We fit out racing and flight simulator centres, one customer's room at a time. We need a six-axis motion simulator platform for one driver, complete with cockpit frame and screen mount.

1. Volume: 60 a year.
2. Payload: 250 kg of driver, seat, controls and screens.
3. Travel, one axis at a time: surge and sway ±100 mm, heave ±45 mm, roll ±4.5°, pitch ±4°, yaw ±8°.
4. Speed: 0.8 m/s level, 0.3 m/s vertical. Acceleration: 0.8 g level, 0.4 g vertical.
5. Floor space at rest: 2.1 m wide by 2.0 m long. Mass without payload: 500 kg at most.
6. Supply: one single-phase 230 V, 16 A outlet; 1,300 W sustained.
7. If power fails, the driver must come down without a hard drop and be able to leave. Two emergency stops, one within the driver's reach.
8. It must take:
   - a side-mount bucket seat, 410 to 450 mm wide, M8 threads 290 mm apart;
   - a wheel base of up to 15 kg, M8 screws 120 mm apart;
   - three pedals on M6 screws, 110 mm apart;
   - three 32-inch screens of up to 8 kg, VESA 100 x 100, cases 400 to 430 mm high.
9. Pedals are pushed with up to 1,000 N. Drivers climb in from the side by a fixed step that carries 1,200 N.
10. It goes through a 900 mm doorway in subassemblies, and two fitters put it together on site with a mobile hoist.
11. Indoor use, every day. Routine greasing must not mean dismantling.
12. Cost aim: 14,000 euros a set ex works, without seat, wheel, pedals and screens.
13. The maker is a sheet-metal and machine shop. Its sheets are at most 1.5 by 3 m, and there is no money for moulds or press tools.

**Design reasoning**

**Six axes from one kind of leg**

1. *Moving mass.* I estimate 156 kg for cradle, cockpit and screen mount. With 250 kg aboard that makes 406 kg.

2. *A parallel machine.* Stacked slides and tilt frames are easier to control. But the lowest slide would have to throw everything: with some 100 kg of upper stages, 506 x 0.8 x 9.81 = 4.0 kN from one axis, and each stage would be a different machine. Six equal legs share the work, and one leg design made 360 times a year serves the cost aim.

3. *Leg geometry.* In each 120° sector the lower pivots lie at (±321, 592, 119) and the upper ones at (±65, 660, 756). A leg is 690 mm long at mid stroke and leans 22.6°. A 100 mm stroke gives ±54 mm of heave and ±114 mm of sway.

4. *Leg forces.* The mean at rest is 406 x 9.81 / (6 x 0.923) = 0.72 kN. I estimate 0.85 kN in the worst leg at rest, and 4.6 kN at 1 g of surge.

**Keeping the driver low**

5. *A sunken cradle.* A flat platform on the upper joints would put the floor at about 811 mm. I hang the cradle between the legs instead, with its floor at 545 mm. The driver's mass then stays near the joints, and two treads at 186 and 315 mm lead in.

6. *Cradle structure.* Three folded sides of 5 mm steel each have a beam 88 mm deep and two wings. The wings of two neighbours form an arm, closed by window plates and a 6 mm shoulder. Crossed aluminium braces stiffen the two side bays; the front bay stays open for the pedals.

**Fast enough, strong enough**

7. *Screw and motor.* At 100 mm of sway a leg must follow at 0.49 of the platform's speed, so 0.8 m/s asks 390 mm/s. A 16 mm ball screw with 10 mm lead gives 500 mm/s at 3,000 rpm; a 5 mm lead would give 250. A stock 1 kW servo of 3.18 N m, 9.54 N m peak, gives 3.18 x 2π x 0.9 / 0.01 = 1.8 kN, and 5.39 kN peak.

8. *Motor in line.* A motor beside the screw would shorten the leg, but adds a belt and makes the leg wider by about the motor's 80 mm. In line, two 6 mm steel straps carry the load past the motor. Each has one 12 mm dowel at each end, so no block has two dowel holes in one face that must match in pitch. At an 18 kN end stop a dowel sees 9,000 / 113 = 80 MPa in shear.

9. *Joints.* A ball at both ends would leave the casing free to turn about its own axis and drag its cables along. The foot is therefore a universal joint: a steel cross in two GE20 spherical plain bearings, 78 kN static each. The top is an M16 rod end. Its bolt is toed 15° to stand square to the leg, which leaves the ball's tilt for motion.

**When the power goes**

10. *No brakes.* Six braked motors would hold the driver up, which is the opposite of the need, and cost more. The ball screws run back, and the drives short their motors, so the cradle sinks slowly.

11. *Buffers.* Polyurethane rings stand 2 mm beyond each end of the stroke. I estimate 115 J for the worst free fall of one leg; the lower ring takes it in 15 mm at 18 kN. The rod head has 18 mm of room below it at that end. Each leg also homes against this ring, which saves limit switches.

12. *Greasing.* When a leg has sunk, the nut's nipple faces a 10 mm hole in the casing, behind one cover.

**Through the door, out of 1.5 m sheet**

13. *Base in three sectors.* A one-piece hexagon would be 1,580 mm across its flats, wider than the sheet. Each sector is about 1,155 by 510 mm. Cross ribs of 8 mm lead the leg loads from the cheeks to two tube beams, over four feet.

**One outlet**

14. *Power.* The controller holds the six drives to 2.5 kW together: 2,500 / 230 = 10.9 A. Three cabinets each hold two drives on one DC link, so one leg's braking feeds the other; a finned resistor takes the rest. Two stop loops run through force-guided relays to the drives' torque-off inputs.

15. *Cables.* Each leg's motor and encoder cables leave its inner face and hang in a free loop to a cabinet. A slack lead earths the cradle. Each cabinet's mains lead crosses a deck seam, whose edges could chafe it through; a plastic sleeve, 40 mm long and glued over the seam, keeps it off them. The plug alone would not hold against a pull, so a cable tie sits tight on the lead at each end of the sleeve.

16. *Second stop.* On a leg it would sit only about 0.4 m above the floor, and someone would have to stoop beside a moving cradle to press it. It stands on a post at a rear corner of the base instead, 0.95 m up and facing sideways. The cradle is some 0.2 m from the post at rest, and no single axis brings it more than 0.14 m nearer. That may leave 0.06 m, where a hand needs 0.1 m not to be crushed; the least gap in combined motion has to be worked out, and the post moved or guarded to suit. The post is a 3 mm steel channel, 76 by 40 mm, on an 8 mm foot; a push of 300 N bends it with 300 x 864 / 2,470 = 105 MPa.

**How the families are made**

- Plates, boxes and brackets: laser-cut and folded sheet, mostly steel, with clinch nuts where thin sheet needs a thread. Bends need straight edges, and no press tools are bought.
- Edges: a bare laser edge cuts hands and sheds its paint. Every blank is therefore gone round on both faces with a hand-held edge rounder, to about 0.5 mm, before it is folded and coated; the large sheets lie on a table for this. It costs labour. The slots in treads and floor are only deburred, so that they still grip a sole.
- Base sectors: welded from slotted ribs that locate each other.
- Yoke, housing, top block and joint block: milled aluminium. Piston, rod and cross: turned, with the rod and the cross's trunnions ground.
- Leg casing and wide screen rail: extruded, since a die costs little beside a mould. Posts and rails: sawn 40 mm slotted profile.
- Treads and floor: aluminium sheet with laser-cut slots for grip.
- Bought: servos, drives, ball screws, bearings, rod ends, buffers, feet, switches.

**Order of assembly**

1. Weld and coat the sectors and the stop's post; glue a sleeve over each deck seam; join the sectors with link bars; draw the mains leads through the sleeves and tie them; add treads, step and boxes.
2. Build the legs on the bench and lower each between its cheeks. Only then screw on the stop's post, as its foot stands before the cheek screws of one leg.
3. Bolt up the cradle and cockpit.
4. Hang the cradle level by four eyes. Swing up one leg at a time, push two sleeves into its ball and bolt it.
5. Add braces, then screen arms, rails and brackets.
6. Plug in, test earth and stops, home the legs, sweep each axis.

To change a leg, support the cradle, unplug the leg, draw its top bolt, loosen the two clamp screws, draw both sleeves, take out the screw in its inner trunnion and free its two bearing plates. For the leg beside the stop's post, unscrew the post first.

**Check against the brief**

- Volume: no moulds or press tools are needed. The longest blank, under 1.3 m, fits the sheet.
- Payload 250 kg: legs rated 1.8 kN against 0.85 kN at rest; to be tested.
- Travel: met. Surge +114/-139 mm, sway ±114, heave ±54, roll ±5.1°, pitch ±4.6°, yaw ±9.8°, turning at the height of the upper joints.
- Speed: met one axis at a time, with 390 mm/s of 500 asked at 100 mm of sway, and 0.93 x 300 = 280 in heave.
- Acceleration: to be tested, above all at the ends of travel. Full acceleration at full speed is not available: 406 x 0.8 x 9.81 x 0.8 = 2.55 kW before losses. The buyer has yet to say whether both are needed at once.
- Floor space: met, 1,825 by about 1,716 mm. Mass: met as drawn, 455.5 kg; the stiffer step side may add 44.5 kg at most.
- Outlet: 10.9 A before losses and power factor; to be tested, like the sustained 1,300 W. Staying within 16 A takes an efficiency times power factor of at least 2,500 / (230 x 16) = 0.68, which plain rectifiers can miss. The drives' input current has to be worked out first, and the 2.5 kW lowered or a choke added if it is too high.
- Power failure: the sinking is to be tested. Leaving is missed, as the braces bar the way out too.
- Stops: met. One is at the driver's left hand; the other is on the post at a rear corner of the base, 0.95 m above the floor.
- Seat, wheel, pedals, screens: the fits are met, with seat slots for 260 to 320 mm and widths of 400 to 456, wheel slots 120 mm apart, pedal slots 110 mm apart, VESA 100 plates, and hooks for cases 386 to 440 mm high. Their hold in full motion is to be tested.
- Pedal and step loads: to be tested.
- Way in from the side: missed, as two braces cross it.
- Doorway: met. The bare cradle passes on edge, about 0.4 m thick.
- Two fitters and a hoist: not shown; the heaviest lift and a reach of 0.8 m in over the base have to be checked.
- Daily use: no life is worked out yet for screws, joints and moving cables; it must be.
- Greasing: met; two screws free each leg's cover.
- Cost: not costed; parts and shop hours for 60 sets a year have to be added up. Equal legs, no brakes or limit switches, stock servos and folded sheet serve it.

**Weak spots I accept or still owe**

- The driver steps over two crossed braces, whose ends are 510 to 781 mm high at mid stroke. That invites a fall, so the step side must do without them; how much stiffer its beam and wings must then be, and at what mass, has to be worked out.
- The cross takes five set-ups where three might do, and the bearing housing's two seats are cut in different set-ups; the coupling takes up the offset.
- A piston key may rub its groove in a few legs in a hundred. I still owe a key or groove resized so that none does.

**Open point**

The model that follows doesn't have this yet, and it holds up its release:

- a way in without braces.

design.py (build123d, millimetres) builds the pieces and their assembly, and ends with product, the parts list, where each made piece names the folder of its shop programs. Its other words: bodies: what moves as one, the first standing still; joins: how the copies of a body hold; joints: a tree, each at 0 in the pose drawn; flexible: thin and springy; stops: copies that meet at the end of a range; loops: pins that close a linkage; couples: gears, screws, belts and cables; cables: drawn only; order: each copy with the way it comes from, and how far; show: about six seconds of the product at work; carries: the load of its use; yearly: how many are made in a year; spec: the ratings, loads, sizes and flows of such a product; drives: what moves each axis; tools: tool points with their payload. Part 1 of 6:

FILE: design.py
"""Six-axis motion simulator platform: a base of three sectors, six ball-screw legs, a sunken cradle, a cockpit and a mount for three screens.

A sector's frame has x along the base's long edge and y outward; sector 0 lies behind the seat.
A bay's frame is that of the gap between two sectors; bay 0 is the pedal end, at -y.
A leg's frame has its origin in the lower pivot, z along the leg and y outward.
"""
import math
from collections import defaultdict
from contextlib import contextmanager
from typing import NamedTuple

from build123d import *


# ---- Fasteners: ISO 261 pitches, ISO 273 clearance holes
PITCH = {3: 0.5, 4: 0.7, 5: 0.8, 6: 1, 8: 1.25, 10: 1.5, 12: 1.75, 16: 2}
CLEAR = {3: 3.4, 4: 4.5, 5: 5.5, 6: 6.6, 8: 9, 10: 11, 12: 13.5}
CAP_HEAD = {3: (5.5, 2.5), 4: (7, 3), 5: (8.5, 4), 6: (10, 5), 8: (13, 6), 10: (16, 8), 12: (18, 10)}  # head, key
BUTTON_HEAD = {3: (5.7, 2), 4: (7.6, 2.5), 5: (9.5, 3), 6: (10.5, 4), 8: (14, 5), 10: (17.5, 6)}
NUT_FLATS = {3: 5.5, 5: 8, 6: 10, 8: 13, 10: 16, 12: 18, 16: 24}
CLINCH = {4: (5.4, 7.9, 0.9, 2), 5: (6.4, 8.7, 0.9, 2), 6: (8.7, 11, 0.9, 4), 8: (10.5, 12.7, 1.4, 5.5), 10: (14, 17.4, 3, 7.5)}  # clinch nuts: shank, body, and their heights
SINK = 2.24  # a countersunk head, in thread diameters
LEAD_IN = 0.5
DRILL_POINT = 0.3  # a 118 degree point, in diameters

# ---- The hexapod
LOWER_PIVOT = (321, 592, 119)
UPPER_PIVOT = (65, 660, 756)
STROKE, OVERRUN = 100, 2  # the controller keeps to the stroke, and the buffers stand so far beyond each end
TRAVEL = STROKE / 2 + OVERRUN
PIVOT_TOE = 15  # the upper pivot bolts stand square to their legs
PAYLOAD = 250

# ---- Leg: lower joint
CHEEK_T, CHEEK_OUT, CHEEK_R = 6, 53, 34
CHEEK_FOOT = (-66, 84)  # where a cheek's flanks meet the deck, from the pivot
CHEEK_BOLTS = [(-26, 3), (-8, -30), (42, -30)]
CHEEK_TIE, CHEEK_SPACER_BORE = (42, -60), 10
BEARING_PLATE_T, PLATE_LEAD_IN = 10, 1.5
PLATE_BOSS = (42, 6)  # round the bearing: across, height
CHEEK_IN = CHEEK_OUT - CHEEK_T
PIVOT_BEARING, PIVOT_RACE, PIVOT_SPHERE = (20, 35, 16), 12, 29  # spherical plain bearing GE20, ISO 12240-1: bore, outside and inner width; outer width; sphere
PIVOT_SEAT, PIVOT_RIM, PIVOT_CAP_T = 34.98, 30, 4  # an N7 seat, the bore of the rims that hold the outer ring, and the cap in the outer cheek
SUPPORT_RING = (28, 34.9, 2)  # DIN 988
PIVOT_FLOAT, FLOATING_TRUNNION, TRUNNION_THREAD = 1.5, 19.98, 20  # the inner bearing locates the cross, the outer one slides on it
CROSS_D, CROSS_LENGTH, CROSS_FLATS, CROSS_NECK = 50, 36, 34, 24
PIN_D, PIN_LENGTH, PIN_SCREW = 16, 80, (30, 12)  # the set screw: x, length
PIN_BUSH = (20, 27, 2, 16)  # outside, flange, its thickness, length in the cross
EAR_R, EAR_GAP, EAR_ROOT = 22, 38.3, 9
YOKE_Z, YOKE_BEVEL = (50, 68), (12, 4)  # the bevel clears the cheeks at full tilt

# ---- Leg: drive, at mid stroke
BLOCK_X, BLOCK_Y = 81, 93
FOOT_PLATE_T = 4
STRAP_THREAD, MOTOR_THREAD, TIE_THREAD, NUT_THREAD, COVER_THREAD, BLOCK_THREAD = 16, 14, 19, 13, 10, 22  # depths of the blind threads
STRAP_T, STRAP_WIDTH, STRAP_Z = 6, 76, (20, 305)
STRAP_BOLT_Y, STRAP_BOLT_Z = 24, (59, 255)
DOWEL, DOWEL_Z = (12, 22), (52, 283)  # one in the yoke and one in the housing for each strap, so that no two holes have to match in pitch
MOTOR_SQUARE, MOTOR_LENGTH, MOTOR_FLANGE_T = 80, 130, 8  # 80 mm servo flange: pilot 70, holes on a 90 circle, shaft 19
MOTOR_PILOT, MOTOR_CIRCLE, MOTOR_SHAFT = (70, 3), 90, (19, 35)
MOTOR_PLUGS = [(-10, -32), (11, -104)]  # power, encoder: x, and the height of the outlet
MOTOR_TORQUE, MOTOR_PEAK, MOTOR_RPM = 3.18, 9.54, 3000
HOUSING_Z = (206, 305)
CHAMBER_D, CHAMBER_TOP, SHOULDER_D = 54, 273, 27
COUPLING_D, COUPLING_Z = 40, (219, 267)
MOTOR_KEY, SCREW_KEY = (6, 3.5, 22, 229), (3, 1.8, 16, 257)  # DIN 6885 A: width, depth in the shaft, length, height of its middle
KEY_HOLE_D, KEY_HOLE_X, KEY_HOLE_Z = 12.5, 12, 259
THRUST_BEARING, THRUST_Z = (12, 32, 20), 280  # two 7201 B back to back: 13.6 kN static along the axis, against 10 kN at an end stop
CAP_D, CAP_T, CAP_SPIGOT, CAP_GAP, CAP_CIRCLE = 64, 5, 4, 0.3, 44  # the gap leaves the cap on the bearing at any tolerance
SCREW_D, SCREW_LEAD, SCREW_EFFICIENCY, SCREW_JOURNAL = 16, 10, 0.9, 10
SCREW_Z = (247, 269, 517, 531)  # drive end, locknut thread, end of the ball track (10 past the nut at the upper buffer), free end
NUT_D, NUT_LENGTH, NUT_FLANGE, NUT_CIRCLE = 28, 44, (48, 10, 40), 38  # ball nut 1610
NIPPLE, GREASE_WAY, GREASE_PORT = (7, 3, 5), 3, 10  # DIN 3405 A M6: across its flats, height, thread
# The lower ring gives 1.2 kN a mm. The worst fall of one leg, 115 J with 250 kg aboard, takes 15 mm and 18 kN; the ring fills the bore at 17 mm and 165 J.
# The upper ring gives 2.7 kN a mm. An overrun at full speed and peak thrust, 44 J, takes 5.8 mm and 15 kN; the ring fills its room at 7.4 mm and 73 J.
LOWER_BUFFER, UPPER_BUFFER, BUFFER_ROOM, STRIKER = (22, 45, 36), (34, 52, 16), 64, (54, 4, 50)
NUT_Z = HOUSING_Z[1] + CAP_SPIGOT + LOWER_BUFFER[2] + STRIKER[1] + TRAVEL
PISTON_Z, PISTON_D, PISTON_LENGTH = NUT_Z + NUT_FLANGE[1], 55, 40
BAND_Z, BAND_WIDTH, BAND_GROOVE = 3, 12, 52.8
KEY, KEY_Z, KEY_SEAT = (8, 7, 18), 28, 24
CASING_SQUARE, CASING_BORE, CASING_GROOVE, TIE_SPACING, TIE_LENGTH = 78, 56, 31.5, 54, 250
SPIGOT_D, TOP_SPIGOT_D = CASING_BORE - 0.04, BUFFER_ROOM - 0.04  # the bearing cap and the top block both centre in the bored casing
TOP_SPIGOT_Z = PISTON_Z + PISTON_LENGTH + TRAVEL + UPPER_BUFFER[2]
TOP_BLOCK_Z = (TOP_SPIGOT_Z + CAP_SPIGOT, 550)
CASING_LENGTH = TOP_BLOCK_Z[0] - HOUSING_Z[1]
GREASE_PORT_Z = NUT_Z + NUT_FLANGE[1] / 2 - TRAVEL - HOUSING_Z[1]
TIE_SEAT, TIE_COUNTERBORE = 539, 15
ROD_BUSH, WIPER, WIPER_LIP = (39, 20), (43, 4), 3
HEAD_WELL = (49.5, 3)  # the rod head sinks through the top plates and so far into the top block while the lower buffer gives: 18 mm in all
WIPER_Z = TOP_BLOCK_Z[1] - HEAD_WELL[1] - WIPER_LIP - WIPER[1]
ROD_D, ROD_BORE, ROD_TOP = 35, 22, 617
STEADY_RING, STEADY_CLIP = (SCREW_JOURNAL - 0.1, ROD_BORE - 0.4, 10), (8, 16, 1)  # DIN 6799
ROD_NOSE, ROD_SOCKET = (32.6, 5), (28.5, 28)  # diameter and length: the end that seats in the piston, and the room for the ball nut in it
PISTON_VENT, ROD_VENT = (3, 20.5), 2  # diameter, height; the hole in the rod's nose
ROD_THREAD, HEAD_THREAD, FINE_PITCH = (35, 22), (24, 18), 1.5  # the piston's eight turns carry 80 kN, against a peak thrust of 5.4 kN
RED_PLATE_T, TOP_PLATE_T = 6, 2

# ---- Leg: upper joint
HEAD_FLATS, HEAD_HEX, HEAD_HEIGHT, HEAD_TIP = 41, 19, 31, 26
TAB_WASHER, TABS = (17, HEAD_TIP, 1), (10, 7, 14)  # the tabs: width, and how far one is bent up and the other down
EYE_D, EYE_WIDTH, EYE_SHANK, BALL_D, BALL_WIDTH = 42, 15, 66, 28.5, 21  # rod end SA16
SPACER_T, SLEEVE_D, SLEEVE_HEAD, PIVOT_BOLT_HOLE = 8, 20, (24, 1.5, 0.5), 12.1  # the head: across, thickness, gap to the block
# The shoulder covers the ball's whole face, 88 mm2: 320 MPa with the M12 bolt, class 8.8, at 60 N m and 28 kN.
SLEEVE_SHOULDER, SLEEVE_WAIST = 19.2, (17.9, 0.6, 4)  # the waist in which the eye tilts: across, from, to
BLOCK_WIDTH, BLOCK_T, BLOCK_BELOW, BLOCK_FOOT = 32, 16, 21, (40, 12)
BLOCK_SCREWS, BLOCK_SLIT, BLOCK_CLAMP = (0, -30), 1.5, -15
BLOCK_GAP = BALL_WIDTH + 2 * SPACER_T
BLOCK_EARS = [s * (BLOCK_GAP + BLOCK_T) / 2 for s in (1, -1)]

# ---- Leg: covers
SHROUD_T, SHROUD_R, SHROUD_SQUARE, SHROUD_Z = 1.5, 5, 96, (54, 550)
TONGUE = (25, 9, 12)  # length below the pivot, half width at its tip, radius
GILL_Z, GILL_PITCH, GILL_WIDTH, GILL_END = (122, 375), 31, 7, (36, 16)
SEAM = [(-48, 256), (-30, 256), (-14, 278), (34, 278)]
SHROUD_SCREW_Y, SHROUD_SCREW_Z = 30, (31, 293, 531)
DUCT_WIDTH, DUCT_DEPTH, DUCT_TOP = 52, 24, 250
GROMMET, GROMMET_HOLE_X, GROMMET_GAP = (30, 13), 7, 10
TIP_RELIEF = 2.5  # behind the straps, for the tips of the shroud's screws
POWER_CABLE, ENCODER_CABLE = 9, 7

# ---- Base
LONG_EDGE, LONG_SIDE = 968, 774  # a sector's outer edge, and its distance from the centre: 1825 over the corners
SHORT_SIDE = LONG_EDGE / 2 * math.cos(math.pi / 6) + LONG_SIDE / 2  # the distance of a bay's outer edge
DECK_Z, DECK_T, DECK_DEPTH, DECK_SEAM = 78, 5, 50, 1
BAY_SEAM, BAY_MOUTH, BAY_TAPER = 243, 278, 24.5  # half widths, and the slant of a bay's sides
RIB_LENGTH, RIB_PLAY = 816, 0.2
CROSS_RIB_X, CROSS_RIB_T, RIB_LAP_Z = 228, 8, 50  # the height at which two ribs are halved into each other
BASE_BEAM = (80, 40, 8)  # rectangular tube, with a wall that takes threads
EDGE_BEAM_LENGTH, INNER_BEAM_LENGTH, INNER_BEAM_Y = 940, 480, 310
SIDE_ANGLE = (380, 44, 265)  # length, top leg, distance of its middle from the bay's mouth
FOOT_D, FEET = 60, [(451, 712), (200, INNER_BEAM_Y)]
EDGE_BOLT_X, INNER_EDGE_BOLT_X, EDGE_BOLT_Z = (39, 395, 435), (39, 140), 53
DECK_SCREWS = [(176, 733), (285, 733), (455, 733), (160, 290)]
DECK_EARTH = (189, 614)
LINK_BOLT_X, LINK_BOLT_Z, FISH_SCREW_X = (227, 260), (39, 58), (357, 377)
LINK_TOP, DOUBLER_BOLT_X, BACKING_T = 50, 108, 8
DOUBLER_TONGUE = (66, 17, 30)
SPACER_D, SPACER_LENGTH, SPACER_THREAD = 20, 66, 18
INNER_LINK_Y, INNER_LINK_BOLT, INNER_LINK_BOLT_Z, INNER_SPACER_X = -385, 424, (39, 55), 32
TREAD_T, TREAD_FRONT, TREAD_TIP, TREAD_LIP = 3, 215, (58, -462), 24
BAY_PANEL_T, DECKING_T = 4, 5  # the steel under a thin tread, and the aluminium of those that span freely
TREAD_SCREWS = [(183, -778), (-183, -778), (0, -488)]
TREAD_HOLE_D, TREAD_HOLES = 12, [(s * 128, -764) for s in (1, -1)]  # for the hooks that lift a tread out
CHEQUER = (46, 26, 3.5, 10)
LIP_BARS = (3.3, 14, 18)  # half run, pitch, depth below the top
STEP_T, STEP_Z, STEP_LIP, STEP_LIP_R = 3, (186, 315), 24, 7.5
RISER_FRONT, RISER_CHAMFER, RISER_SIDE = (122, -708), 46, 185
STEP_LEG_TOP, STEP_LEG = 84, [(54, STEP_Z[0]), (54, 150), (105, 95), (RISER_SIDE, 95)]
LOW_TREAD = [(128, -721), (168, -681), (152, -640)]
HIGH_TREAD = [(110, -632), (134, -608), (82, -492)]

# ---- Cradle
CRADLE_T, CRADLE_Z = 5, (447, 535)
BEAM_Y, BEAM_HALF, BEAM_FLANGE, BEAM_BOLT, WING_ANGLE = 339, 255, 42, 312, 20
SHOULDER_Z, SHOULDER_T, SHOULDER_R, SHOULDER_LIP = 811, 6, 7, 34
WING_LENGTH, WING_TOP, WING_UNDER = 347, 803, 764
ARM_INNER = ((4, 535), (137, WING_TOP))  # (distance along a wing, height) at the foot and the top of the arm's two sloping faces
ARM_OUTER = ((96, 447), (201, WING_UNDER))
ARM_FLANGE, WINDOW_T = 38, 4
INNER_PLATE, INNER_LIGHTS = (14, 299), [[(122, 48), (116, 104), (48, 134)], [(48, 154), (108, 182), (102, 262)]]  # up the face: both ends, and half of each window
OUTER_PLATE, OUTER_LIGHTS = (14, 300), [[(108, 34), (104, 124), (50, 148)], [(50, 172), (100, 196), (96, 258)]]
SHOULDER_CHEEK = [(142, 778), (142, 762), (176, 741), (195, 741), (204, WING_UNDER), (WING_LENGTH - 6, WING_UNDER), (WING_LENGTH - 6, 792)]
TRUSS_PITCH, TRUSS_HALF, FRONT_TRUSS = 70, 42, (205, 24)  # the triangular windows of the beams
SHELF_HALF, SHELF_FLANGE, GUSSET_LIP, LIP_DEPTH = 104, 33, 116, 38
SHOULDER_BOLTS, CORNER_BOLT = [(156, 775), (176, 757)], (328, 781)
SHELF_Z, SHELF_BOLTS = 651, [(96, 630), (128, 630)]
FLOOR_BOLTS = [(22, 463), (70, 463)]
GUSSET_Y, CROSS_MEMBER_Y, CROSS_MEMBER_TOP = 295, 172, 52
FOOT_DECK_Z = CRADLE_Z[1] + CRADLE_T + DECKING_T
LIFTING_EYES, FITTING_SPOTS, ARM_FOOT_SPOTS = (60, 560), [(50, 594), (100, 594)], [(0, 650), (0, 700)]
FRONT_EYE, FRONT_EYE_TURN, FRONT_EYE_HOLE = (0, 675), 15, 26  # a lifting eye between the plates of each outer arm, its ring turned toward the cradle's centre of mass
SPARE_SCREWS, SPARE_HOLES = [(91, 556), (93, 626), (75, 707)], [(79, 611), (27, 612), (0, 564)]  # for the plates of a shifter or a handbrake
BRACE_D, STAY_D, TUBE_BORE, TUBE_THREAD = 28, 25, 10, 28
BRACE_EYE = (32, 12, 22, 28, 56)  # outside, width, ball, width over the ball's necks, length
THICK_WASHER, SEAT_WASHER = (10.5, 25, 4), (8.4, 21, 4)  # DIN 7349: under a ball's neck, and over the seat brackets' slots
EYE_STANDOUT, FORK_T, BRACE_FORK = 34, 4, (78, 140, 108)  # from the crossing: the tubes' ends, the plates' ends, the bolts
FORK_PIN, FORK_PIN_STEP = (8, BRACE_D + 2 * FORK_T), 18  # flush spring pins, so far to each side of a bolt
BRACE_LOW, CROSS_BRACE_REAR, CROSS_BRACE_FRONT = (228, 510), (118, 580), (144, 670)

# ---- Slotted profiles: 40 mm grid, slot 8
GRID, SLOT_OPEN, SLOT_LIP, SLOT_DEPTH, PROFILE_CORE, END_THREAD = 40, 8.2, 4.3, 13.6, 6.8, 22
OBLONG_CORE = 7.8  # a wide profile's second core is so long toward the first: one peg of an end cap locates, the other grips between the flats

# ---- Cockpit
POST_TOP, FRONT_POST_S, FRONT_POST_Z, REAR_POST = 1183, 30, 474, (243, -281)
POST_BOLT_Z, POST_TIE_Z = 620, 850
POST_PLATE = [(3, 447), (92, 447), (142, 590), (142, 800), (52, 882), (3, 882)]
BRIDGE_T, BRIDGE_Z, BRIDGE_DEPTH, BRIDGE_BOLT_Z = 5, (556, 930), 72, (607, 724, 840)
BRIDGE_ARCH = [(223, 830), (214, 855), (97, 901), (58, 888)]
WHEEL_RAIL_X, WHEEL_RAIL_Y, WHEEL_RAIL_BOLTS = 101, (-556, -240), (-278, -250)
WHEEL_DECK_Z, WHEEL_DECK_Y, WHEEL_BOLT_Y = 992, (-448, -257), (-425, -282)
WHEEL_LIFT, WHEEL_CHEEK = (30, 10), [(-402, 84, 8), (-330, 61, 20)]  # how far each end of the deck can be raised: 12 degrees one way, 4 the other
PEDAL_RAIL_X, PEDAL_RAIL_Z, PEDAL_RAIL_LENGTH = 150, 515, 520
PEDAL_PLATE_Z, PEDAL_PLATE_Y, PEDAL_T = 574, (-885, -425), 4
PEDAL_PIVOT_Y, PEDAL_ARM, PEDAL_TILTS = -452, 266, range(0, 13, 3)  # the levers go through one of a row of holes
PEDAL_CHEEK, PEDAL_LIGHT = [(-745, 22, 4), (-726, 138, 6), (-706, 138, 6), (-490, 76, 20)], [(-700, 50), (-700, 116), (-510, 60), (-510, 50)]  # y, and depth below the plate
PEDAL_SLOT_X, PEDAL_SLOT_Y, PEDAL_LIP = (-110, 0, 110), (-825, -670, -595), 22
WHEEL_SLOT_X, WHEEL_SLOT_Y, WHEEL_LIP = (30, 60), (-415, -365, -315), 17
PEDAL_BOX_Y, PEDAL_BOX_Z = -938, (469, 539)
SEAT_BOLT_Y = CROSS_MEMBER_Y + 32  # the seat rails cross the middles of two cross members
SEAT_RAIL_X, SEAT_RAIL_Y = SEAT_BOLT_Y * math.cos(math.pi / 6), (-165, 235)
SEAT_RAIL_SPOTS = [(SEAT_RAIL_X, SEAT_BOLT_Y), (SEAT_RAIL_X, -SEAT_BOLT_Y / 2)]
SEAT_WIDTH, SEAT_BRACKET_TOP, SEAT_BRACKET_LENGTH, SEAT_BRACKET_Y = 440, 695, 360, 55
SEAT_PITCH, SEAT_WIDTHS = (260, 320), (400, 456)  # side-mount bucket seats: M8 threads about 290 apart
HOLDER_Y, HOLDER_FOOT, HOLDER_WALL = 566, (-116, -34, 42), [(-124, 31), (-118, 85), (4, 85), (28, 31)]

# ---- Screen mount; the uprights' points are (distance out from the wing, height), the outer arms' (distance from the centre, height)
FRAME_T, SADDLE_T, SADDLE_DEPTH, SADDLE_BOLT = 6, 4, 36, 22
UPRIGHT_S, UPRIGHT_ROOT_BOLT = 96, (96, 680)
UPRIGHT = [(12, 598), (56, 598), (346, 897), (384, 1176), (362, 1293), (277, 1293), (296, 1166), (248, 956), (40, 768), (12, 746)]
UPRIGHT_WINDOWS = [[(70, 660), (304, 900), (268, 931), (70, 751)], [(282, 968), (320, 936), (351, 1156), (324, 1150)], [(324, 1186), (350, 1192), (337, 1260), (310, 1260)]]
UPRIGHT_SPACERS, STAY_SPACER = [(368, 1176), (331, 906), (263, 949), (149, 848), (201, 772), (53, 756), (53, 621)], (312, 1166)
UPRIGHT_ROOT_Z, UPRIGHT_TOP_D = (622, 726), (292, 347)
OUTER_ARM = [(622, 815), (738, 815), (738, 766), (770, 766), (843, 1105), (780, 1293), (692, 1293), (733, 1114), (628, 866)]
OUTER_ARM_WINDOWS = [[(657, 858), (763, 858), (814, 1091), (757, 1098)], [(757, 1130), (813, 1121), (767, 1260), (727, 1260)]]
OUTER_ARM_SPACERS, OUTER_ARM_LOW_SPACER = [(828, 1105), (748, 1114), (777, 858), (643, 859)], (762, 800)
OUTER_ARM_FOOT, OUTER_ARM_TOP = (638, 698), (708, 766)
RAIL_Z, RAIL_Y, CENTRE_RAIL, SIDE_RAIL, SIDE_RAIL_ANGLE, RAIL_HINGE = 1339, -683, 766, 688, 55, (424, -660)
SIDE_SCREEN, HOOK_X = 370, (156, 168, 168)
BRACKET_T, BRACKET_FACE = 3, 49
HOOK_BRACKET, VESA_BRACKET = (70, 100), (76, 118)  # width, height
HOOK_T, HOOK_WIDTH, HOOK_LEAN, HOOK_REACH, HOOK_LIP = 4, 50, 42, 62, 18
UPPER_HOOK, LOWER_HOOK = (65, 149, 259), (43, -52, -157)  # heights over the rail: root, knee, hook
HOOK_SCREW_X, HOOK_SCREW_Z, HOOK_SLIDE = 14, (90, 18), (16, 18)  # each hook slides so far out and in: for 32 inch screens, 386 to 440 high
VESA_PLATE, VESA_PITCH, VESA_TOP, VESA_PAD_T = (124, -60, 119), 100, 104, 8  # VESA 100
VESA_SLIDE = 15  # up and down; the lever's wider slot gives 1.5 degrees of roll each way
STAY_LUG_Y, STAY_EYE = 562, (100, 856)
STAY_LUG_FOOT, STAY_LUG_WALL = (-66, 16, 48), [(-66, 22, 5), (-4, 65, 10), (16, 57, 8)]
SHORT_SPACER = (10.5, (SPACER_LENGTH - BRACE_EYE[3]) / 2 - THICK_WASHER[2])  # its washer spreads the bolt's 15 kN, at 30 N m, to 83 MPa

# ---- Cabinets and switch box; each has its origin in the middle of its floor
BOX_T, LID_LIP, BUFFER_HEIGHT, MOUNT_STUD, EARTH_BAR_T = 2, 18, 18, 18, 8
CABINET, CABINET_Y = (282, 384, 92), 423
CABINET_FEET = [(s * 112, y) for s in (1, -1) for y in (-102, 160)]
SIDE_VENT_D, SIDE_VENTS, LID_VENT_D, LID_VENTS = 6, ((-112, 40), 9, 5, 10), 7.5, ((62, -110), 8, 7, 13)  # middle, columns, rows, pitch
DRIVE, DRIVE_AT, DRIVE_FINS = (124, 160, 68), (74, -4), 24
SUPPLY, SUPPLY_AT = (78, 51, 28), (-60, 117)
CONTACTOR, CONTACTOR_AT = (34, 68, 47), (-119, 115)
# The resistor stands on a heat shield under the lid's vents, in the air that leaves the second drive's fins; the legs' leads pass under the shield.
RESISTOR, RESISTOR_AT, RESISTOR_FINS, RESISTOR_FOOT = (104, 60, 28), (72, -118), (22, 6), (13, 8, 4)  # fins: depth, pitch; a foot: width, height, the air gap that it leaves
SHIELD, SHIELD_WALL, PILLAR, PILLAR_PITCH = (6, 136, -154, -86), 39, (7, 45, 10), (116, 44)  # a pillar: across its flats, height, depth of its threads
BAFFLE_X, BAFFLE_FOOT, BAFFLE_GAP = -11, 19, 2.5
BAFFLE_GROMMET, POWER_WAY, SIGNAL_WAY = (12, 16, 21), (91, 72), (91, 42)  # bore, hole, flange; one for mains and the DC link, one for 24 V and signals
FAN, FAN_Y, FAN_Z, FAN_HOLES = (60, 15), 135, 52, 50
BOARD, BOARD_AT, BOARD_HOLES, BOARD_Z = (124, 92, 1.6), (68, 143), (114, 70), 20
# x, the window's width and height, and the plug's axis over the board: USB-C (overmould 12.35 x 6.5), two RJ45, stop loop (MC 1,5/4 plug, 16 x 11.1)
DATA_PORTS = [(106, 14, 9, 1.7), (84, 17, 15, 6.9), (62, 17, 15, 6.9), (38, 19, 14, 5.6)]
PORT_FRAME, PORT_LIGHT, FRONT_SCREW_X, FRONT_SCREW_Z = (8, 136, 4, 89), (26, 116, 17.5, 68), (124, 20, -20, -124), 11
JACK_PEGS = (11.43, 7.65)  # RJ45: apart, and behind the mouth
BOARD_PLUGS = [(-40, -38), (-16, -38), (12, -38), (30, -38), (42, -38), (-4, -38)]  # supply, two drives, fan, the resistor's cut-out, the contactor's coil
DRIVE_TERMINALS, DRIVE_TERMINAL_Z, MOTOR_TERMINAL_Z = (-16, -8, 8, 16, 28, 44), 38, 22  # live, neutral, both poles of the DC link, earth, signals
ROCKER_AT, ROCKER_DEPTH, INLET_AT, INLET_DEPTH = (-31, 58), 28, (-80, 58), 44
LEG_SOCKET_X, LEG_SOCKET_SIDE, LEG_SOCKET_Z, LEG_PLUG_LENGTH = 84, (16, -16), 45, 36  # a pair for each leg: motor, encoder
SOCKET_PLATE, SOCKET_PLATE_SCREWS, SOCKET_WINDOW = (96, 50), (82, 36), (64, 32)
SWITCH_BOX, SWITCH_BOX_Y = (330, 244, 120, 84), -654  # front, back, depth, height
SWITCH_BOX_FEET = [(s * 92, y) for s in (1, -1) for y in (-30, 36)]
MAINS_INLET_X, INLET_FLANGE, ISOLATOR_X, PANEL_Z, PANEL_SCREW_X = -77, (42, 2.5), 72, 42, 146  # the flange: its screws' pitch, thickness
BOX_PILLARS = [(s * x, y) for s in (1, -1) for x, y in ((138, -40), (107, 44))]
BREAKER_AT, BREAKER = (-84, 52), (22, 11, 28)
GLAND_X, GLAND_Z, TERMINALS = (-60, 0, 60), 30, (80, 34, 36)
STOP_BOX, STOP_GLAND, STOP_TRAVEL = (68, 55), 16, 6
STOP_POST, STOP_AT, POST_FOOT = (-432, 76, 40), (724, 950), (-470, -270, 684, 764)  # the face's x, the post's width and depth; the button's y and height; the foot, which takes two of the rear deck's screws
STOP_SEAM, STOP_NOTCH, KNOCK_OUT_D = 20, 11, 20  # the cover's seam, the notches of its screws, and the spare cable entry
RIDER_STOP_AT, STOP_SCREW_STEP = (-92, 526), 24  # on a front shoulder, within the rider's reach
EARTH_STUD, EARTH_TERMINAL_X, LUG = (6.4, 12), (-126, -104, -50), (5.3, 10, 1, 4.4, 18)  # the lug: bore, outside, thickness, its barrel and where that ends
TOOTHED_WASHER, BOX_EARTH = (5.3, 10, 0.6), (96, 20)  # DIN 6798 A; the switch box's bond to the base
FLOOR_STUDS = [(-98, 172, 180), (-80, 180, -90), (-64, 180, -90), (-48, 180, -90), (72, 87, 0)]  # x, y and the way of the lug: lid, inlet, supply, two drives
C20_BODY, C20_WELL, C20_PIN, C20_PINS = (32.4, 24.4), (29, 21, 19), (5, 2, 15), [(-6.5, -4), (6.5, -4), (0, 4)]  # IEC 60320 C19 and C20

# ---- Cables
SEAM_SLEEVE = (28, 11, 40, 5.5)  # across, height, length, height of its bore
MAINS_CABLE, MOTOR_LEAD, BUS_CABLE, LEAD, WIRE = 8, 7, 5, 4, 2.6  # a wire is one core of 1.5 mm2, or a thin pair for 24 V
# Point, heading, and how far each of the two cables lies from the middle. They turn over sideways, flat to the leg, and clear the cradle by 15 mm at all ends of stroke.
LEG_ARCH = [((46, -59, 294), (1, 0, 0), (0, 0, -6)), ((110, -75, 255), (3, -5, -7), (-5, 0, -3))]  # on a leg, toward its bay
LEG_LOOP = [((195, -425, 335), (-6, 5, -6), (3, 0, -5)), ((92, -283, 216), (-6, 7, -5), (3, 0, -5)), ((0, -176, 168), (-9, 4, -3), (2, 0, -5))]  # in a bay, from the leg on its +x side
# The rider's stop lead is tied down a wing of its arm (distance along the wing, height, heading), and hangs in a slack loop to the cabinet below.
RIDER_LEAD = [(128, 740, (0, -0.4, -1)), (44, 560, (0, -0.4, -1)), (40, 460, (0, 0, -1))]
RIDER_LOOP = [((-230, -80, 160), (-0.2, -0.6, -1)), ((-215, -100, 30), (0.4, 0.6, -1)), ((-150, -30, -5), (1, 0.7, 0)), ((0, 110, -5), (1, 1.4, 0))]
# The other stop's lead is tied down the side of its post, and runs over the rear deck to the cabinet's front.
STOP_LEAD = [((-446, 676, 790), (0.2, -0.1, -1)), ((-412, 680, 690), (0, 0, -1)), ((-412, 680, 150), (0, 0, -1)), ((-300, 677, 82), (1, 0, 0)), ((-80, 723, 82), (1, 0, 0))]
# Earth leads to a deck, in its sector's frame: the cradle's slack loop, and the switch box's bond.
CRADLE_BOND = [((170, 380, 340), (0.7, -0.6, -1)), ((215, 320, 170), (0, 0, -1)), ((200, 440, 84), (-0.1, 1, 0))]
BOX_BOND = [((390, 436, 88), (-1, 0, -0.1)), ((250, 470, 81), (-1, 0.7, 0)), ((190, 570, 81), (0, 1, 0))]


# ======================================================================== Drawing tools
X, Y, Z = Vector(1, 0, 0), Vector(0, 1, 0), Vector(0, 0, 1)
STAND = (Align.CENTER, Align.CENTER, Align.MIN)
HANG = (Align.CENTER, Align.CENTER, Align.MAX)
BOTH = (1, -1)
HERE, SECTORS = Location(), [Rot(0, 0, 120 * k) for k in range(3)]


def sin(degrees):
    return math.sin(math.radians(degrees))


def cos(degrees):
    return math.cos(math.radians(degrees))


def tan(degrees):
    return math.tan(math.radians(degrees))


def at(point, z=Z, x=None):
    """A place whose z points the given way. A screw's place is the face under its head, with z toward the driver."""
    return Location(Plane(point, x_dir=x, z_dir=z))


def moved(frame, places):
    return [frame * place for place in places]


def behind(places, thickness):
    """The places of the nuts for these screws."""
    return [place * Rot(180, 0, 0) * Pos(0, 0, thickness) for place in places]


def mirrored(half):
    """The closed outline that a half, drawn on the +x side, gives."""
    return [*half, *[(-p[0], *p[1:]) for p in reversed(half) if p[0]]]


def rectangle(x0, x1, y0, y1, r=0):
    return [(x0, y0, r), (x1, y0, r), (x1, y1, r), (x0, y1, r)]


def centred(x, y, width, height, r=0):
    return rectangle(x - width / 2, x + width / 2, y - height / 2, y + height / 2, r)


def foot_outline(x0, x1, depth, y=0, r=5):
    """A flat whose first edge, at y, is folded."""
    return [(x0, y), (x1, y), (x1, y + depth, r), (x0, y + depth, r)]


def rounded(points, r):
    return [(p[0], p[1], r) for p in points]


def slot(a, b, width):
    """The outline of a slot with round ends about the points a and b."""
    a, b = Vector(*a), Vector(*b)
    along = (b - a).normalized() * width / 2
    across = Z.cross(along)
    return [(p.X, p.Y, width / 2) for p in (a - along - across, b + along - across, b + along + across, a - along + across)]


def outline(points):
    """A flat face through the corners (x, y) or (x, y, radius)."""
    spots, corners, edges = [Vector(p[0], p[1]) for p in points], [], []
    for k, (point, here) in enumerate(zip(points, spots)):
        back, on = (spots[k - 1] - here).normalized(), (spots[(k + 1) % len(spots)] - here).normalized()
        r, half = point[2] if len(point) > 2 else 0, back.get_angle(on) / 2
        corners.append((here + back * r / tan(half), here + (back + on).normalized() * (r / sin(half) - r), here + on * r / tan(half)) if r else (here,))
    for corner, following in zip(corners, corners[1:] + corners[:1]):
        if len(corner) == 3:
            edges.append(Edge.make_three_point_arc(*corner))
        if (following[0] - corner[-1]).length > 1e-6:
            edges.append(Edge.make_line(corner[-1], following[0]))
    return Face(Wire(edges))


def prism(plane, points, low, high, mode=Mode.ADD):
    """Extrudes an outline on a plane from one height to another."""
    extrude(plane.offset(low) * outline(points), high - low, dir=plane.z_dir, mode=mode)


def turned(points, mode=Mode.ADD):
    """Revolves a half section of (radius, z) about the z axis."""
    revolve(Plane.XZ * outline(points), Axis.Z, mode=mode)


def ring(bore, outside, low, high, edge=0):
    """The half section of a ring, with its edges broken by so much."""
    a, b = bore / 2, outside / 2
    if not edge:
        return rectangle(a, b, low, high)
    rim = [(b - edge, low), (b, low + edge), (b, high - edge), (b - edge, high)]
    return rim + ([(a + edge, high), (a, high - edge), (a, low + edge), (a + edge, low)] if bore else [(0, high), (0, low)])


def bore(places, section):
    """Cuts a hole of the half section (radius, depth) under each place."""
    points = [(0, -section[0][1]), *[(r, -depth) for r, depth in section], *([(0, -section[-1][1])] if section[-1][0] else [])]
    tool = Solid.revolve(Plane.XZ * outline(points), 360, Axis.Z)
    add([tool.moved(place) for place in places], mode=Mode.SUBTRACT)


def holes(places, d, depth):
    bore(places, [(d / 2, 0), (d / 2, depth)])


def countersunk(places, size, depth, d=None):
    head, d = SINK * size, d or CLEAR[size]
    bore(places, [(head / 2, 0), (d / 2, (head - d) / 2), (d / 2, depth)])


def blind(places, d, depth):
    bore(places, [(d / 2, 0), (d / 2, depth), (0, depth + DRILL_POINT * d)])


def clinch_holes(seats, t):
    """seats: {thread: places of the clinch nuts on the sheet's far face}."""
    for size, places in seats.items():
        holes(places, CLINCH[size][0], t)


def tapped(places, size, depth):
    """Blind threads: the tap drill goes on for two and a half pitches."""
    core, drilled = size - PITCH[size], depth + 2.5 * PITCH[size]
    bore(places, [(size / 2, 0), (size / 2, depth), (core / 2, depth), (core / 2, drilled), (0, drilled + DRILL_POINT * core)])


class Side(NamedTuple):
    """One flat of a sheet-metal piece. u and v lie in its face, the metal lies behind it, and root is where a bend ends."""
    origin: Vector
    u: Vector
    v: Vector
    out: Vector
    t: float
    root: tuple = ()

    def point(self, u, v, lift=0):
        return self.origin + self.u * u + self.v * v + self.out * lift

    def places(self, spots, lift=0):
        return [at(self.point(u, v, lift), self.out, self.u) for u, v in spots]

    def face(self, points):
        return Plane(self.origin, x_dir=self.u, z_dir=self.u.cross(self.v)) * outline(points)


def level(z, t):
    """A sheet whose upper face lies at this height."""
    return Side(Z * z, X, Y, Z, t)


def panel(side, points, folds=None, radius=None):
    """Adds one flat, drawn to the sharp corners of its bends, and returns the sides that these bends begin.

    folds: {number of the edge: angle} or {number: (angle, short at its start, short at its end)}; a positive angle folds away from the face.
    On a new side, u is the piece's own coordinate along the bend and v the distance from the corner; its points run from low u to high u.
    """
    t, r, first = side.t, radius or side.t, len(side.root) // 2
    points = [*side.root[:1], *points, *side.root[1:]]
    folds = {k + first: f if isinstance(f, tuple) else (f, 0, 0) for k, f in (folds or {}).items()}
    spots, count = [Vector(p[0], p[1]) for p in points], len(points)
    sense = math.copysign(1, sum(a.cross(b).Z for a, b in zip(spots, spots[1:] + spots[:1])))
    ways = [(spots[(k + 1) % count] - spots[k]).normalized() for k in range(count)]
    outs = [way.cross(Z) * sense for way in ways]
    backs = [(r + t * (folds[k][0] > 0)) * tan(abs(folds[k][0]) / 2) if k in folds else 0 for k in range(count)]
    flat = []
    for k, spot in enumerate(spots):
        if backs[k] or backs[k - 1]:
            spot = spot + (ways[k] * backs[k - 1] - ways[k - 1] * backs[k]) / -ways[k].dot(outs[k - 1])
        flat.append((spot.X, spot.Y, *points[k][2:]))
    extrude(side.face(flat), t, dir=-side.out)
    sides = []
    for k, (angle, short_a, short_b) in folds.items():
        along, away = (side.u * w.X + side.v * w.Y for w in (ways[k], outs[k]))
        a = side.point(*flat[k][:2]) + along * (short_a or 0.5 * ((k - 1) % count in folds))
        b = side.point(*flat[(k + 1) % count][:2]) - along * (short_b or 0.5 * ((k + 1) % count in folds))
        axis = Axis(a + side.out * (-r - t if angle > 0 else r), side.out.cross(away) * angle)
        revolve(Face(Wire.make_polygon([a, b, b - side.out * t, a - side.out * t])), axis, abs(angle))
        u = along * math.copysign(1, max(along, key=abs))
        corner = a + away * backs[k]
        root = tuple((p, backs[k]) for p in sorted((a.dot(u), b.dot(u))))
        sides.append(Side(corner - u * corner.dot(u), u, away * cos(angle) - side.out * sin(angle), side.out * cos(angle) + away * sin(angle), t, root))
    return sides


def flange(side, length, fold=None, corner=3, radius=None):
    """A plain flange of this outside length; with a fold at its far edge, it returns the next side."""
    (low, _), (high, _) = side.root
    r = 0 if fold else corner
    sides = panel(side, [(low, length, r), (high, length, r)], {0: fold} if fold else None, radius)
    return sides[0] if fold else None


def windows(side, outlines):
    """Cuts outlines through one flat."""
    add([Solid.extrude(side.face(points), side.out * -side.t) for points in outlines], mode=Mode.SUBTRACT)


def pierce(side, d, spots):
    holes(side.places(spots), d, side.t)


# ======================================================================== Bolt patterns that several pieces share
LEG_LENGTH = math.dist(LOWER_PIVOT, UPPER_PIVOT)
STRAP_BOLTS = [at((s * (BLOCK_X / 2 + STRAP_T), y * STRAP_BOLT_Y, z), X * s) for s in BOTH for z in STRAP_BOLT_Z for y in BOTH]
STRAP_DOWELS = [at((s * (BLOCK_X / 2 + STRAP_T), 0, z), X * s) for s in BOTH for z in DOWEL_Z]
DOWEL_DEPTH = DOWEL[1] - STRAP_T + 1
MOTOR_BOLTS = [at((MOTOR_CIRCLE / 2 * cos(a), MOTOR_CIRCLE / 2 * sin(a), HOUSING_Z[0] - MOTOR_FLANGE_T), -Z) for a in range(45, 360, 90)]
NUT_BOLTS = [at((NUT_CIRCLE / 2 * cos(a), NUT_CIRCLE / 2 * sin(a), NUT_Z - STRIKER[1]), -Z) for a in range(45, 360, 90)]
CAP_BOLTS = [at((CAP_CIRCLE / 2 * cos(a), CAP_CIRCLE / 2 * sin(a), CHAMBER_TOP), -Z) for a in range(45, 360, 90)]
NIPPLE_PLACE = at((0, -NUT_FLANGE[2] / 2, NUT_FLANGE[1] / 2), -Y)
PIN_SCREW_PLACE = at((PIN_SCREW[0], 0, -PIN_D / 2 - PIN_SCREW[1]), -Z)
BLOCK_CLAMP_SCREWS = [at((BLOCK_WIDTH / 2, y, BLOCK_CLAMP), X) for y in BLOCK_EARS]
TIE_SPOTS = [(x * TIE_SPACING / 2, y * TIE_SPACING / 2) for x in BOTH for y in BOTH]
FOOT_PLATE_SPOTS = [(0, y * 34) for y in BOTH]
TOP_PLATE_SPOTS = [(0, y * 36) for y in BOTH]
SHROUD_LOW, SHROUD_MID, SHROUD_TOP = ([at((s * SHROUD_SQUARE / 2, y * SHROUD_SCREW_Y, z), X * s) for s in BOTH for y in ys] for z, ys in zip(SHROUD_SCREW_Z, ((0,), BOTH, BOTH)))
DUCT_SCREWS = [at((x * 35, -SHROUD_SQUARE / 2, z), -Y) for z in (STRAP_BOLT_Z[0], DUCT_TOP - 14) for x in BOTH]
COVER_SCREWS = [at((0, -SHROUD_SQUARE / 2, z), -Y) for z in (DUCT_TOP + 26, SHROUD_SCREW_Z[2])]


BAY_FROM_SECTOR = Rot(0, 0, 240)  # the sector on a bay's +x side
UNDER_DECK = DECK_Z - DECK_T
BAY_FACE = Side(Y * -SHORT_SIDE, X, Z, -Y, DECK_T)
LINK_BOLTS = BAY_FACE.places([(s * x, z) for s in BOTH for x in LINK_BOLT_X for z in LINK_BOLT_Z])
FISH_SCREWS = BAY_FACE.places([(s * x, 56) for s in BOTH for x in FISH_SCREW_X])
DOUBLER_BOLTS = BAY_FACE.places([(s * DOUBLER_BOLT_X, 44) for s in BOTH])
EDGE_BOLTS = [at((s * x, LONG_SIDE, EDGE_BOLT_Z), Y) for s in BOTH for x in EDGE_BOLT_X]
INNER_EDGE = INNER_BEAM_Y - BASE_BEAM[0] / 2 - DECK_T
INNER_EDGE_BOLTS = [at((s * x, INNER_EDGE, EDGE_BOLT_Z), -Y) for s in BOTH for x in INNER_EDGE_BOLT_X]

BEAM_SCREWS = [Pos(s * x, y, DECK_Z) for s in BOTH for x, y in DECK_SCREWS]
DECK_EARTHS = [at((s * DECK_EARTH[0], DECK_EARTH[1], DECK_Z), Z, way) for s, way in zip(BOTH, (-Y, X))]  # an earth terminal's x points along its lug
CHEEK_Y = [LOWER_PIVOT[1] + s * (CHEEK_OUT - CHEEK_T / 2) for s in BOTH]
CHEEK_TIES = [at((s * (LOWER_PIVOT[0] + CHEEK_TIE[0]), LOWER_PIVOT[1] - CHEEK_OUT, LOWER_PIVOT[2] + CHEEK_TIE[1]), -Y) for s in BOTH]
# The side angles of a bay: x runs along the deck's slanted edge, and -y looks into the bay.
SIDE_ANGLES = [Pos(s * BAY_MOUTH, -SHORT_SIDE) * Rot(0, 0, s * BAY_TAPER) * Pos(0, SIDE_ANGLE[2]) * Rot(0, 0, -90 * s) for s in BOTH]
SIDE_ANGLE_SCREWS = [Pos(x, 32, DECK_Z) for x in (-165, -55, 55, 165)]
SIDE_ANGLE_BOLTS = [at((s * (INNER_LINK_BOLT - SIDE_ANGLE[2]), -DECK_T, z), -Y) for s in BOTH for z in INNER_LINK_BOLT_Z]
INNER_LINK_BOLTS = moved(SIDE_ANGLES[0], SIDE_ANGLE_BOLTS[2:]) + moved(SIDE_ANGLES[1], SIDE_ANGLE_BOLTS[:2])
INNER_SPACERS = [at((s * INNER_SPACER_X, INNER_LINK_Y - DECK_T, 50), -Y) for s in BOTH]
BAY_PANEL_Z = DECK_Z + BAY_PANEL_T
TREAD_Z = BAY_PANEL_Z + TREAD_T
CABINET_MOUNTS = [Pos(x, CABINET_Y + y, DECK_Z) for x, y in CABINET_FEET]  # the even ones stand over the inner beam
SWITCH_BOX_MOUNTS = [(x, SWITCH_BOX_Y + y) for x, y in SWITCH_BOX_FEET]
SIDE_ANGLE_NUTS = {6: behind(SIDE_ANGLE_SCREWS, 2 * DECK_T), 8: behind(SIDE_ANGLE_BOLTS, 2 * DECK_T)}
LINK_BAR_NUTS, TREAD_BRACKET_NUTS = ({6: [at((x, y, UNDER_DECK), -Z) for x, y in spots]} for spots in (TREAD_SCREWS[:2], TREAD_SCREWS[2:]))
# The step's side walls: u runs inward along the wall from the chamfer's end.
RISER_CORNER = (RISER_FRONT[0] + RISER_CHAMFER * cos(45), RISER_FRONT[1] + RISER_CHAMFER * sin(45))
STEP_WALLS = [Side(Vector(s * RISER_CORNER[0], RISER_CORNER[1]), Vector(-s * sin(BAY_TAPER), cos(BAY_TAPER)), Z, Vector(s * cos(BAY_TAPER), sin(BAY_TAPER)), STEP_T) for s in BOTH]
STEP_BOLTS = [p for wall in STEP_WALLS for p in wall.places([(70, 165), (165, 165), (118, 110)], STEP_T)]
LOW_TREAD_SCREWS = [Pos(s * 95, -686, STEP_Z[0]) for s in BOTH]
HIGH_TREAD_SCREWS = [Pos(wall.point(u, STEP_Z[1], -18)) for wall in STEP_WALLS for u in (100, 170)]
RISER_NUTS, *STEP_LEG_NUTS = ({6: behind(screws, DECKING_T + STEP_T)} for screws in (LOW_TREAD_SCREWS, HIGH_TREAD_SCREWS[:2], HIGH_TREAD_SCREWS[2:]))


def from_bays(places):
    """Places of the bays on both sides of a sector, in the sector's frame."""
    return [turn * p for turn in (Rot(0, 0, 120), Rot(0, 0, 240)) for p in places if (turn * p).position.Y > abs((turn * p).position.X) * tan(30)]


BEAM = Side(Y * -BEAM_Y, X, Z, -Y, CRADLE_T)
# The wings of a cradle side in a bay's frame, and the two wings of an arm in a sector's: u runs out along the wing, v up.
WINGS = [Side(Vector(s * BEAM_HALF, -BEAM_Y), Vector(s * cos(WING_ANGLE), -sin(WING_ANGLE)), Z, Vector(-s * sin(WING_ANGLE), -cos(WING_ANGLE)), CRADLE_T) for s in BOTH]
ARM_WINGS = [Side(*(v.rotate(Axis.Z, turn) for v in wing[:4]), CRADLE_T) for wing, turn in zip(WINGS, (120, 240))]


def arm_face(ends, outward):
    """A sloping face of an arm: u runs across it, v up it from its foot."""
    low, high = (Vector(0, p.Y, p.Z) for p in (ARM_WINGS[0].point(*end) for end in ends))
    up = (high - low).normalized()
    return Side(low, X, up, up.cross(X) * outward, WINDOW_T)


def arm_half_width(y):
    wing = ARM_WINGS[0]
    return wing.origin.X + (y - wing.origin.Y) * wing.u.X / wing.u.Y


def face_half_width(face, v):
    return arm_half_width(face.point(0, v).Y)


def face_y(face, z):
    return face.origin.Y + (z - face.origin.Z) * face.v.Y / face.v.Z


def on_beams(y):
    """The two points of the beams' bolt lines that lie so far out in a sector."""
    return [(s * (BEAM_BOLT - y * sin(30)) / cos(30), y) for s in BOTH]


def arm_bolts(spots, lift=0):
    return [p for wing in ARM_WINGS for p in wing.places(spots, lift)]


def from_sectors(places):
    """Places of the two sectors beside a bay, in the bay's frame."""
    return moved(Rot(0, 0, 120), places) + moved(Rot(0, 0, 240), places)


INNER_FACE, OUTER_FACE = arm_face(ARM_INNER, -1), arm_face(ARM_OUTER, 1)
INNER_FLANGE_BOLTS = INNER_FACE.places([(s * (face_half_width(INNER_FACE, v) - 25), v) for s in BOTH for v in (40, 156, 256)], WINDOW_T)
OUTER_FLANGE_BOLTS = OUTER_FACE.places([(s * (face_half_width(OUTER_FACE, v) - 23), v) for s in BOTH for v in (52, 160, 266)], WINDOW_T)
GUSSET_LIP_BOLTS, SHELF_LIP_BOLTS, SHOULDER_LIP_BOLTS = (INNER_FACE.places([(s * u, v) for s in BOTH], WINDOW_T) for u, v in ((102, 28), (90, 156), (84, 284)))
GUSSET_SPOTS, CROSS_MEMBER_SPOTS = on_beams(314) + on_beams(352), on_beams(SEAT_BOLT_Y)
FLOOR_SCREWS = [Pos(x, y, FOOT_DECK_Z) for x, y in GUSSET_SPOTS + CROSS_MEMBER_SPOTS]
BEAM_NUTS = [p for p in from_sectors(behind(INNER_FLANGE_BOLTS + OUTER_FLANGE_BOLTS, WINDOW_T + CRADLE_T) + behind(FLOOR_SCREWS, DECKING_T + 2 * CRADLE_T))
             if -p.position.Y > abs(p.position.X) * tan(30)]
BRACE_BOLTS = BEAM.places([(s * BRACE_LOW[0], BRACE_LOW[1]) for s in BOTH]) + [p for wing in WINGS for p in wing.places([CROSS_BRACE_REAR, CROSS_BRACE_FRONT])]
CRADLE_SIDE_NUTS = {8: BEAM_NUTS, 10: behind(BRACE_BOLTS, CRADLE_T)}
SHOULDER_NUTS = {8: behind(arm_bolts(SHOULDER_BOLTS), CRADLE_T + SHOULDER_T) + behind(SHOULDER_LIP_BOLTS, WINDOW_T + SHOULDER_T)
                 + [at((x, y, SHOULDER_Z - SHOULDER_T), -Z) for x, y in mirrored([LIFTING_EYES, FRONT_EYE, *FITTING_SPOTS]) + ARM_FOOT_SPOTS],
                 10: behind(arm_bolts([CORNER_BOLT]), CRADLE_T + SHOULDER_T)}
SHELF_NUTS = {8: behind(arm_bolts(SHELF_BOLTS), CRADLE_T + WINDOW_T) + behind(SHELF_LIP_BOLTS, 2 * WINDOW_T)}
ARM_FLOOR_NUTS = {8: behind(arm_bolts(FLOOR_BOLTS), CRADLE_T + WINDOW_T)}
ARM_FLOOR_Z = CRADLE_Z[0] - 2
CRADLE_EARTH = at((0, ARM_WINGS[0].point((FLOOR_BOLTS[0][0] + FLOOR_BOLTS[1][0]) / 2, 0).Y, ARM_FLOOR_Z), -Z, X)
GUSSET_NUTS = {8: behind(GUSSET_LIP_BOLTS, WINDOW_T + CRADLE_T)}


REAR_POST_FRONT = REAR_POST[1] - GRID / 2
BRIDGE_BOLTS = [at((s * REAR_POST[0], REAR_POST_FRONT - BRIDGE_T, z), -Y) for s in BOTH for z in BRIDGE_BOLT_Z]
WHEEL_RAIL_SCREWS = [at((s * WHEEL_RAIL_X, y, BRIDGE_Z[1] - BRIDGE_T), -Z) for s in BOTH for y in WHEEL_RAIL_BOLTS]
WHEEL_DECK_BOLTS = [at((s * (WHEEL_RAIL_X + GRID / 2 + TREAD_T), y, BRIDGE_Z[1] + GRID / 2), X * s, -Z) for y in WHEEL_BOLT_Y for s in BOTH]
PEDAL_YOKE_BOLTS = BEAM.places([(s * 95, z) for s in BOTH for z in (474, 508)], CRADLE_T)
CRADLE_FRONT_NUTS = {8: BEAM_NUTS + behind(PEDAL_YOKE_BOLTS, 2 * CRADLE_T) + behind([p for wing in WINGS for p in wing.places([UPRIGHT_ROOT_BOLT])], CRADLE_T)}
PEDAL_RAIL_SCREWS = [at((s * PEDAL_RAIL_X, CRADLE_T - BEAM_Y, PEDAL_RAIL_Z), Y) for s in BOTH]
PEDAL_YOKE_SCREWS = [at((s * (PEDAL_RAIL_X - GRID / 2 - CRADLE_T), y, PEDAL_RAIL_Z), X * -s) for s in BOTH for y in (-400, -520)]
PEDAL_BOX_SCREWS = [at((s * (PEDAL_RAIL_X - GRID / 2 - PEDAL_T), y, PEDAL_RAIL_Z), X * -s) for s in BOTH for y in (PEDAL_BOX_Y + 103, PEDAL_BOX_Y + 143)]
PEDAL_PLATE_BOLTS = [at((s * (PEDAL_RAIL_X + GRID / 2 + PEDAL_T), y, PEDAL_RAIL_Z), X * s, Y) for y in (PEDAL_PIVOT_Y, PEDAL_PIVOT_Y - PEDAL_ARM) for s in BOTH]
SEAT_BRACKET_BOLTS = [Pos(0, s * 110, PEDAL_T) for s in BOTH]


RAIL_UNDER = RAIL_Z - GRID
# A rail's frame lies in its top face: x along it, y toward the driver.
RAILS = [Pos(0, RAIL_Y, RAIL_Z)] + [Pos(s * RAIL_HINGE[0], RAIL_HINGE[1], RAIL_Z) * Rot(0, 0, s * SIDE_RAIL_ANGLE) * Pos(s * SIDE_RAIL / 2, 0) for s in BOTH]
CORNER_SPOTS = [(CENTRE_RAIL / 2 - along, RAIL_Y + y * GRID / 2) for along, y in ((20, -1), (42, 1))] + [tuple((RAILS[1] * Pos(along - SIDE_RAIL / 2, y * GRID / 2)).position)[:2] for along, y in ((20, -1), (42, 1))]
BRACKET_FEET = [Pos(0, y * GRID / 2, BRACKET_T) for y in BOTH]
HOOK_SCREWS, LOW_HOOK_SCREWS = ([at((s * HOOK_SCREW_X, BRACKET_FACE - BRACKET_T, z), -Y) for s in BOTH] for z in HOOK_SCREW_Z)
VESA_SCREWS = [at((x, BRACKET_FACE - BRACKET_T, z), -Y) for x, z in ((-17, 36), (17, 36), (0, 80))]
VESA_NUTS, STAY_LUG_NUTS = {6: behind(VESA_SCREWS, 2 * BRACKET_T)}, {10: [at(Z * (STAY_EYE[1] - SHOULDER_Z), -Y)]}
VESA_PAD_SCREWS = [at((s * VESA_PITCH / 2, BRACKET_FACE, z), -Y) for s in BOTH for z in (VESA_TOP - VESA_PITCH / 2, VESA_PLATE[1] + 12)]
VESA_SPARE_Z = [VESA_TOP - VESA_PITCH * k / 4 for k in (1, 3, 5)]  # holes for a screen that sits lower


CABINET_PLACE = Pos(0, CABINET_Y, DECK_Z + BUFFER_HEIGHT)
SEAM_SLEEVE_PLACE = Pos(INLET_AT[0], CHEEK_Y[1], DECK_Z)
SWITCH_BOX_PLACE = Pos(0, SWITCH_BOX_Y, TREAD_Z + BUFFER_HEIGHT)
CABINET_FRONT, CABINET_BACK = (Side(Y * s * CABINET[1] / 2, X, Z, Y * s, BOX_T) for s in BOTH)
CABINET_SIDES = [Side(X * s * CABINET[0] / 2, Y, Z, X * s, BOX_T) for s in BOTH]
CABINET_LID_SCREWS = CABINET_FRONT.places([(x, CABINET[2] - 11) for x in FRONT_SCREW_X]) + [p for side in CABINET_SIDES for p in side.places([(y, CABINET[2] - 11) for y in (-130, 20)])]
*FRAME_SCREWS, BAFFLE_FRONT_SCREW = CABINET_FRONT.places([(x, FRONT_SCREW_Z) for x in FRONT_SCREW_X[:3]])
CABINET_EARTH = at(CABINET_FRONT.point(FRONT_SCREW_X[3], FRONT_SCREW_Z), Y, -X)
CABINET_STUDS = [Pos(x, y, BOX_T) * Rot(0, 0, turn) for x, y, turn in FLOOR_STUDS]
BAFFLE = Side(X * BAFFLE_X, Y, Z, -X, BOX_T)
BAFFLE_SCREWS = [at((BAFFLE_X + BAFFLE_FOOT - 7, y, 0), -Z) for y in (-160, 60)]
CABINET_LID_STUD = at((2 * BOX_T - CABINET[0] / 2, FAN_Y, CABINET[2] - 11), X, Y)
DRIVE_SCREWS, SUPPLY_SCREWS, CONTACTOR_SCREWS, TERMINAL_SCREWS = ([at((s * x, s * y, 0), -Z) for s in BOTH] for x, y in ((50, 68), (28, 0), (0, 28), (34, 0)))
CABINET_UNITS = [("Servo drive", Pos(s * DRIVE_AT[0], DRIVE_AT[1]), DRIVE_SCREWS) for s in BOTH] + [("Power supply", Pos(*SUPPLY_AT), SUPPLY_SCREWS), ("Contactor", Pos(*CONTACTOR_AT), CONTACTOR_SCREWS)]
PILLAR_SPOTS = [(x * PILLAR_PITCH[0] / 2, y * PILLAR_PITCH[1] / 2) for x in BOTH for y in BOTH]
PILLAR_SCREWS = [at((RESISTOR_AT[0] + x, RESISTOR_AT[1] + y, 0), -Z) for x, y in PILLAR_SPOTS]
RESISTOR_PLACE = Pos(*RESISTOR_AT, PILLAR[1] + 2 * BOX_T)
FAN_SCREWS = BAFFLE.places([(FAN_Y + s * FAN_HOLES / 2, FAN_Z + s * FAN_HOLES / 2) for s in BOTH])
BOARD_SPOTS = [(x * BOARD_HOLES[0] / 2, y * BOARD_HOLES[1] / 2 - 6) for x in BOTH for y in BOTH]
SOCKET_PLATES = [at(CABINET_BACK.point(s * LEG_SOCKET_X, LEG_SOCKET_Z, BOX_T), -Y, X) for s in BOTH]
SOCKET_PLATE_SPOTS = [(x * SOCKET_PLATE_SCREWS[0] / 2, y * SOCKET_PLATE_SCREWS[1] / 2) for x in BOTH for y in BOTH]
SOCKET_SCREWS = [plate * Pos(*spot) for plate in SOCKET_PLATES for spot in SOCKET_PLATE_SPOTS]
CABINET_NUTS = {4: behind(FRAME_SCREWS, BOX_T) + behind(SOCKET_SCREWS, 2 * BOX_T)}
LEG_SOCKETS = [plate * Pos(x, 0) for plate in SOCKET_PLATES for x in LEG_SOCKET_SIDE]
BOX_FRONT, BOX_BACK = (Side(Y * s * SWITCH_BOX[2] / 2, X, Z, Y * s, BOX_T) for s in (-1, 1))
BOX_LID_SCREWS = [p for side, x in ((BOX_FRONT, PANEL_SCREW_X), (BOX_BACK, 100)) for p in side.places([(s * x, SWITCH_BOX[3] - 12) for s in BOTH])]
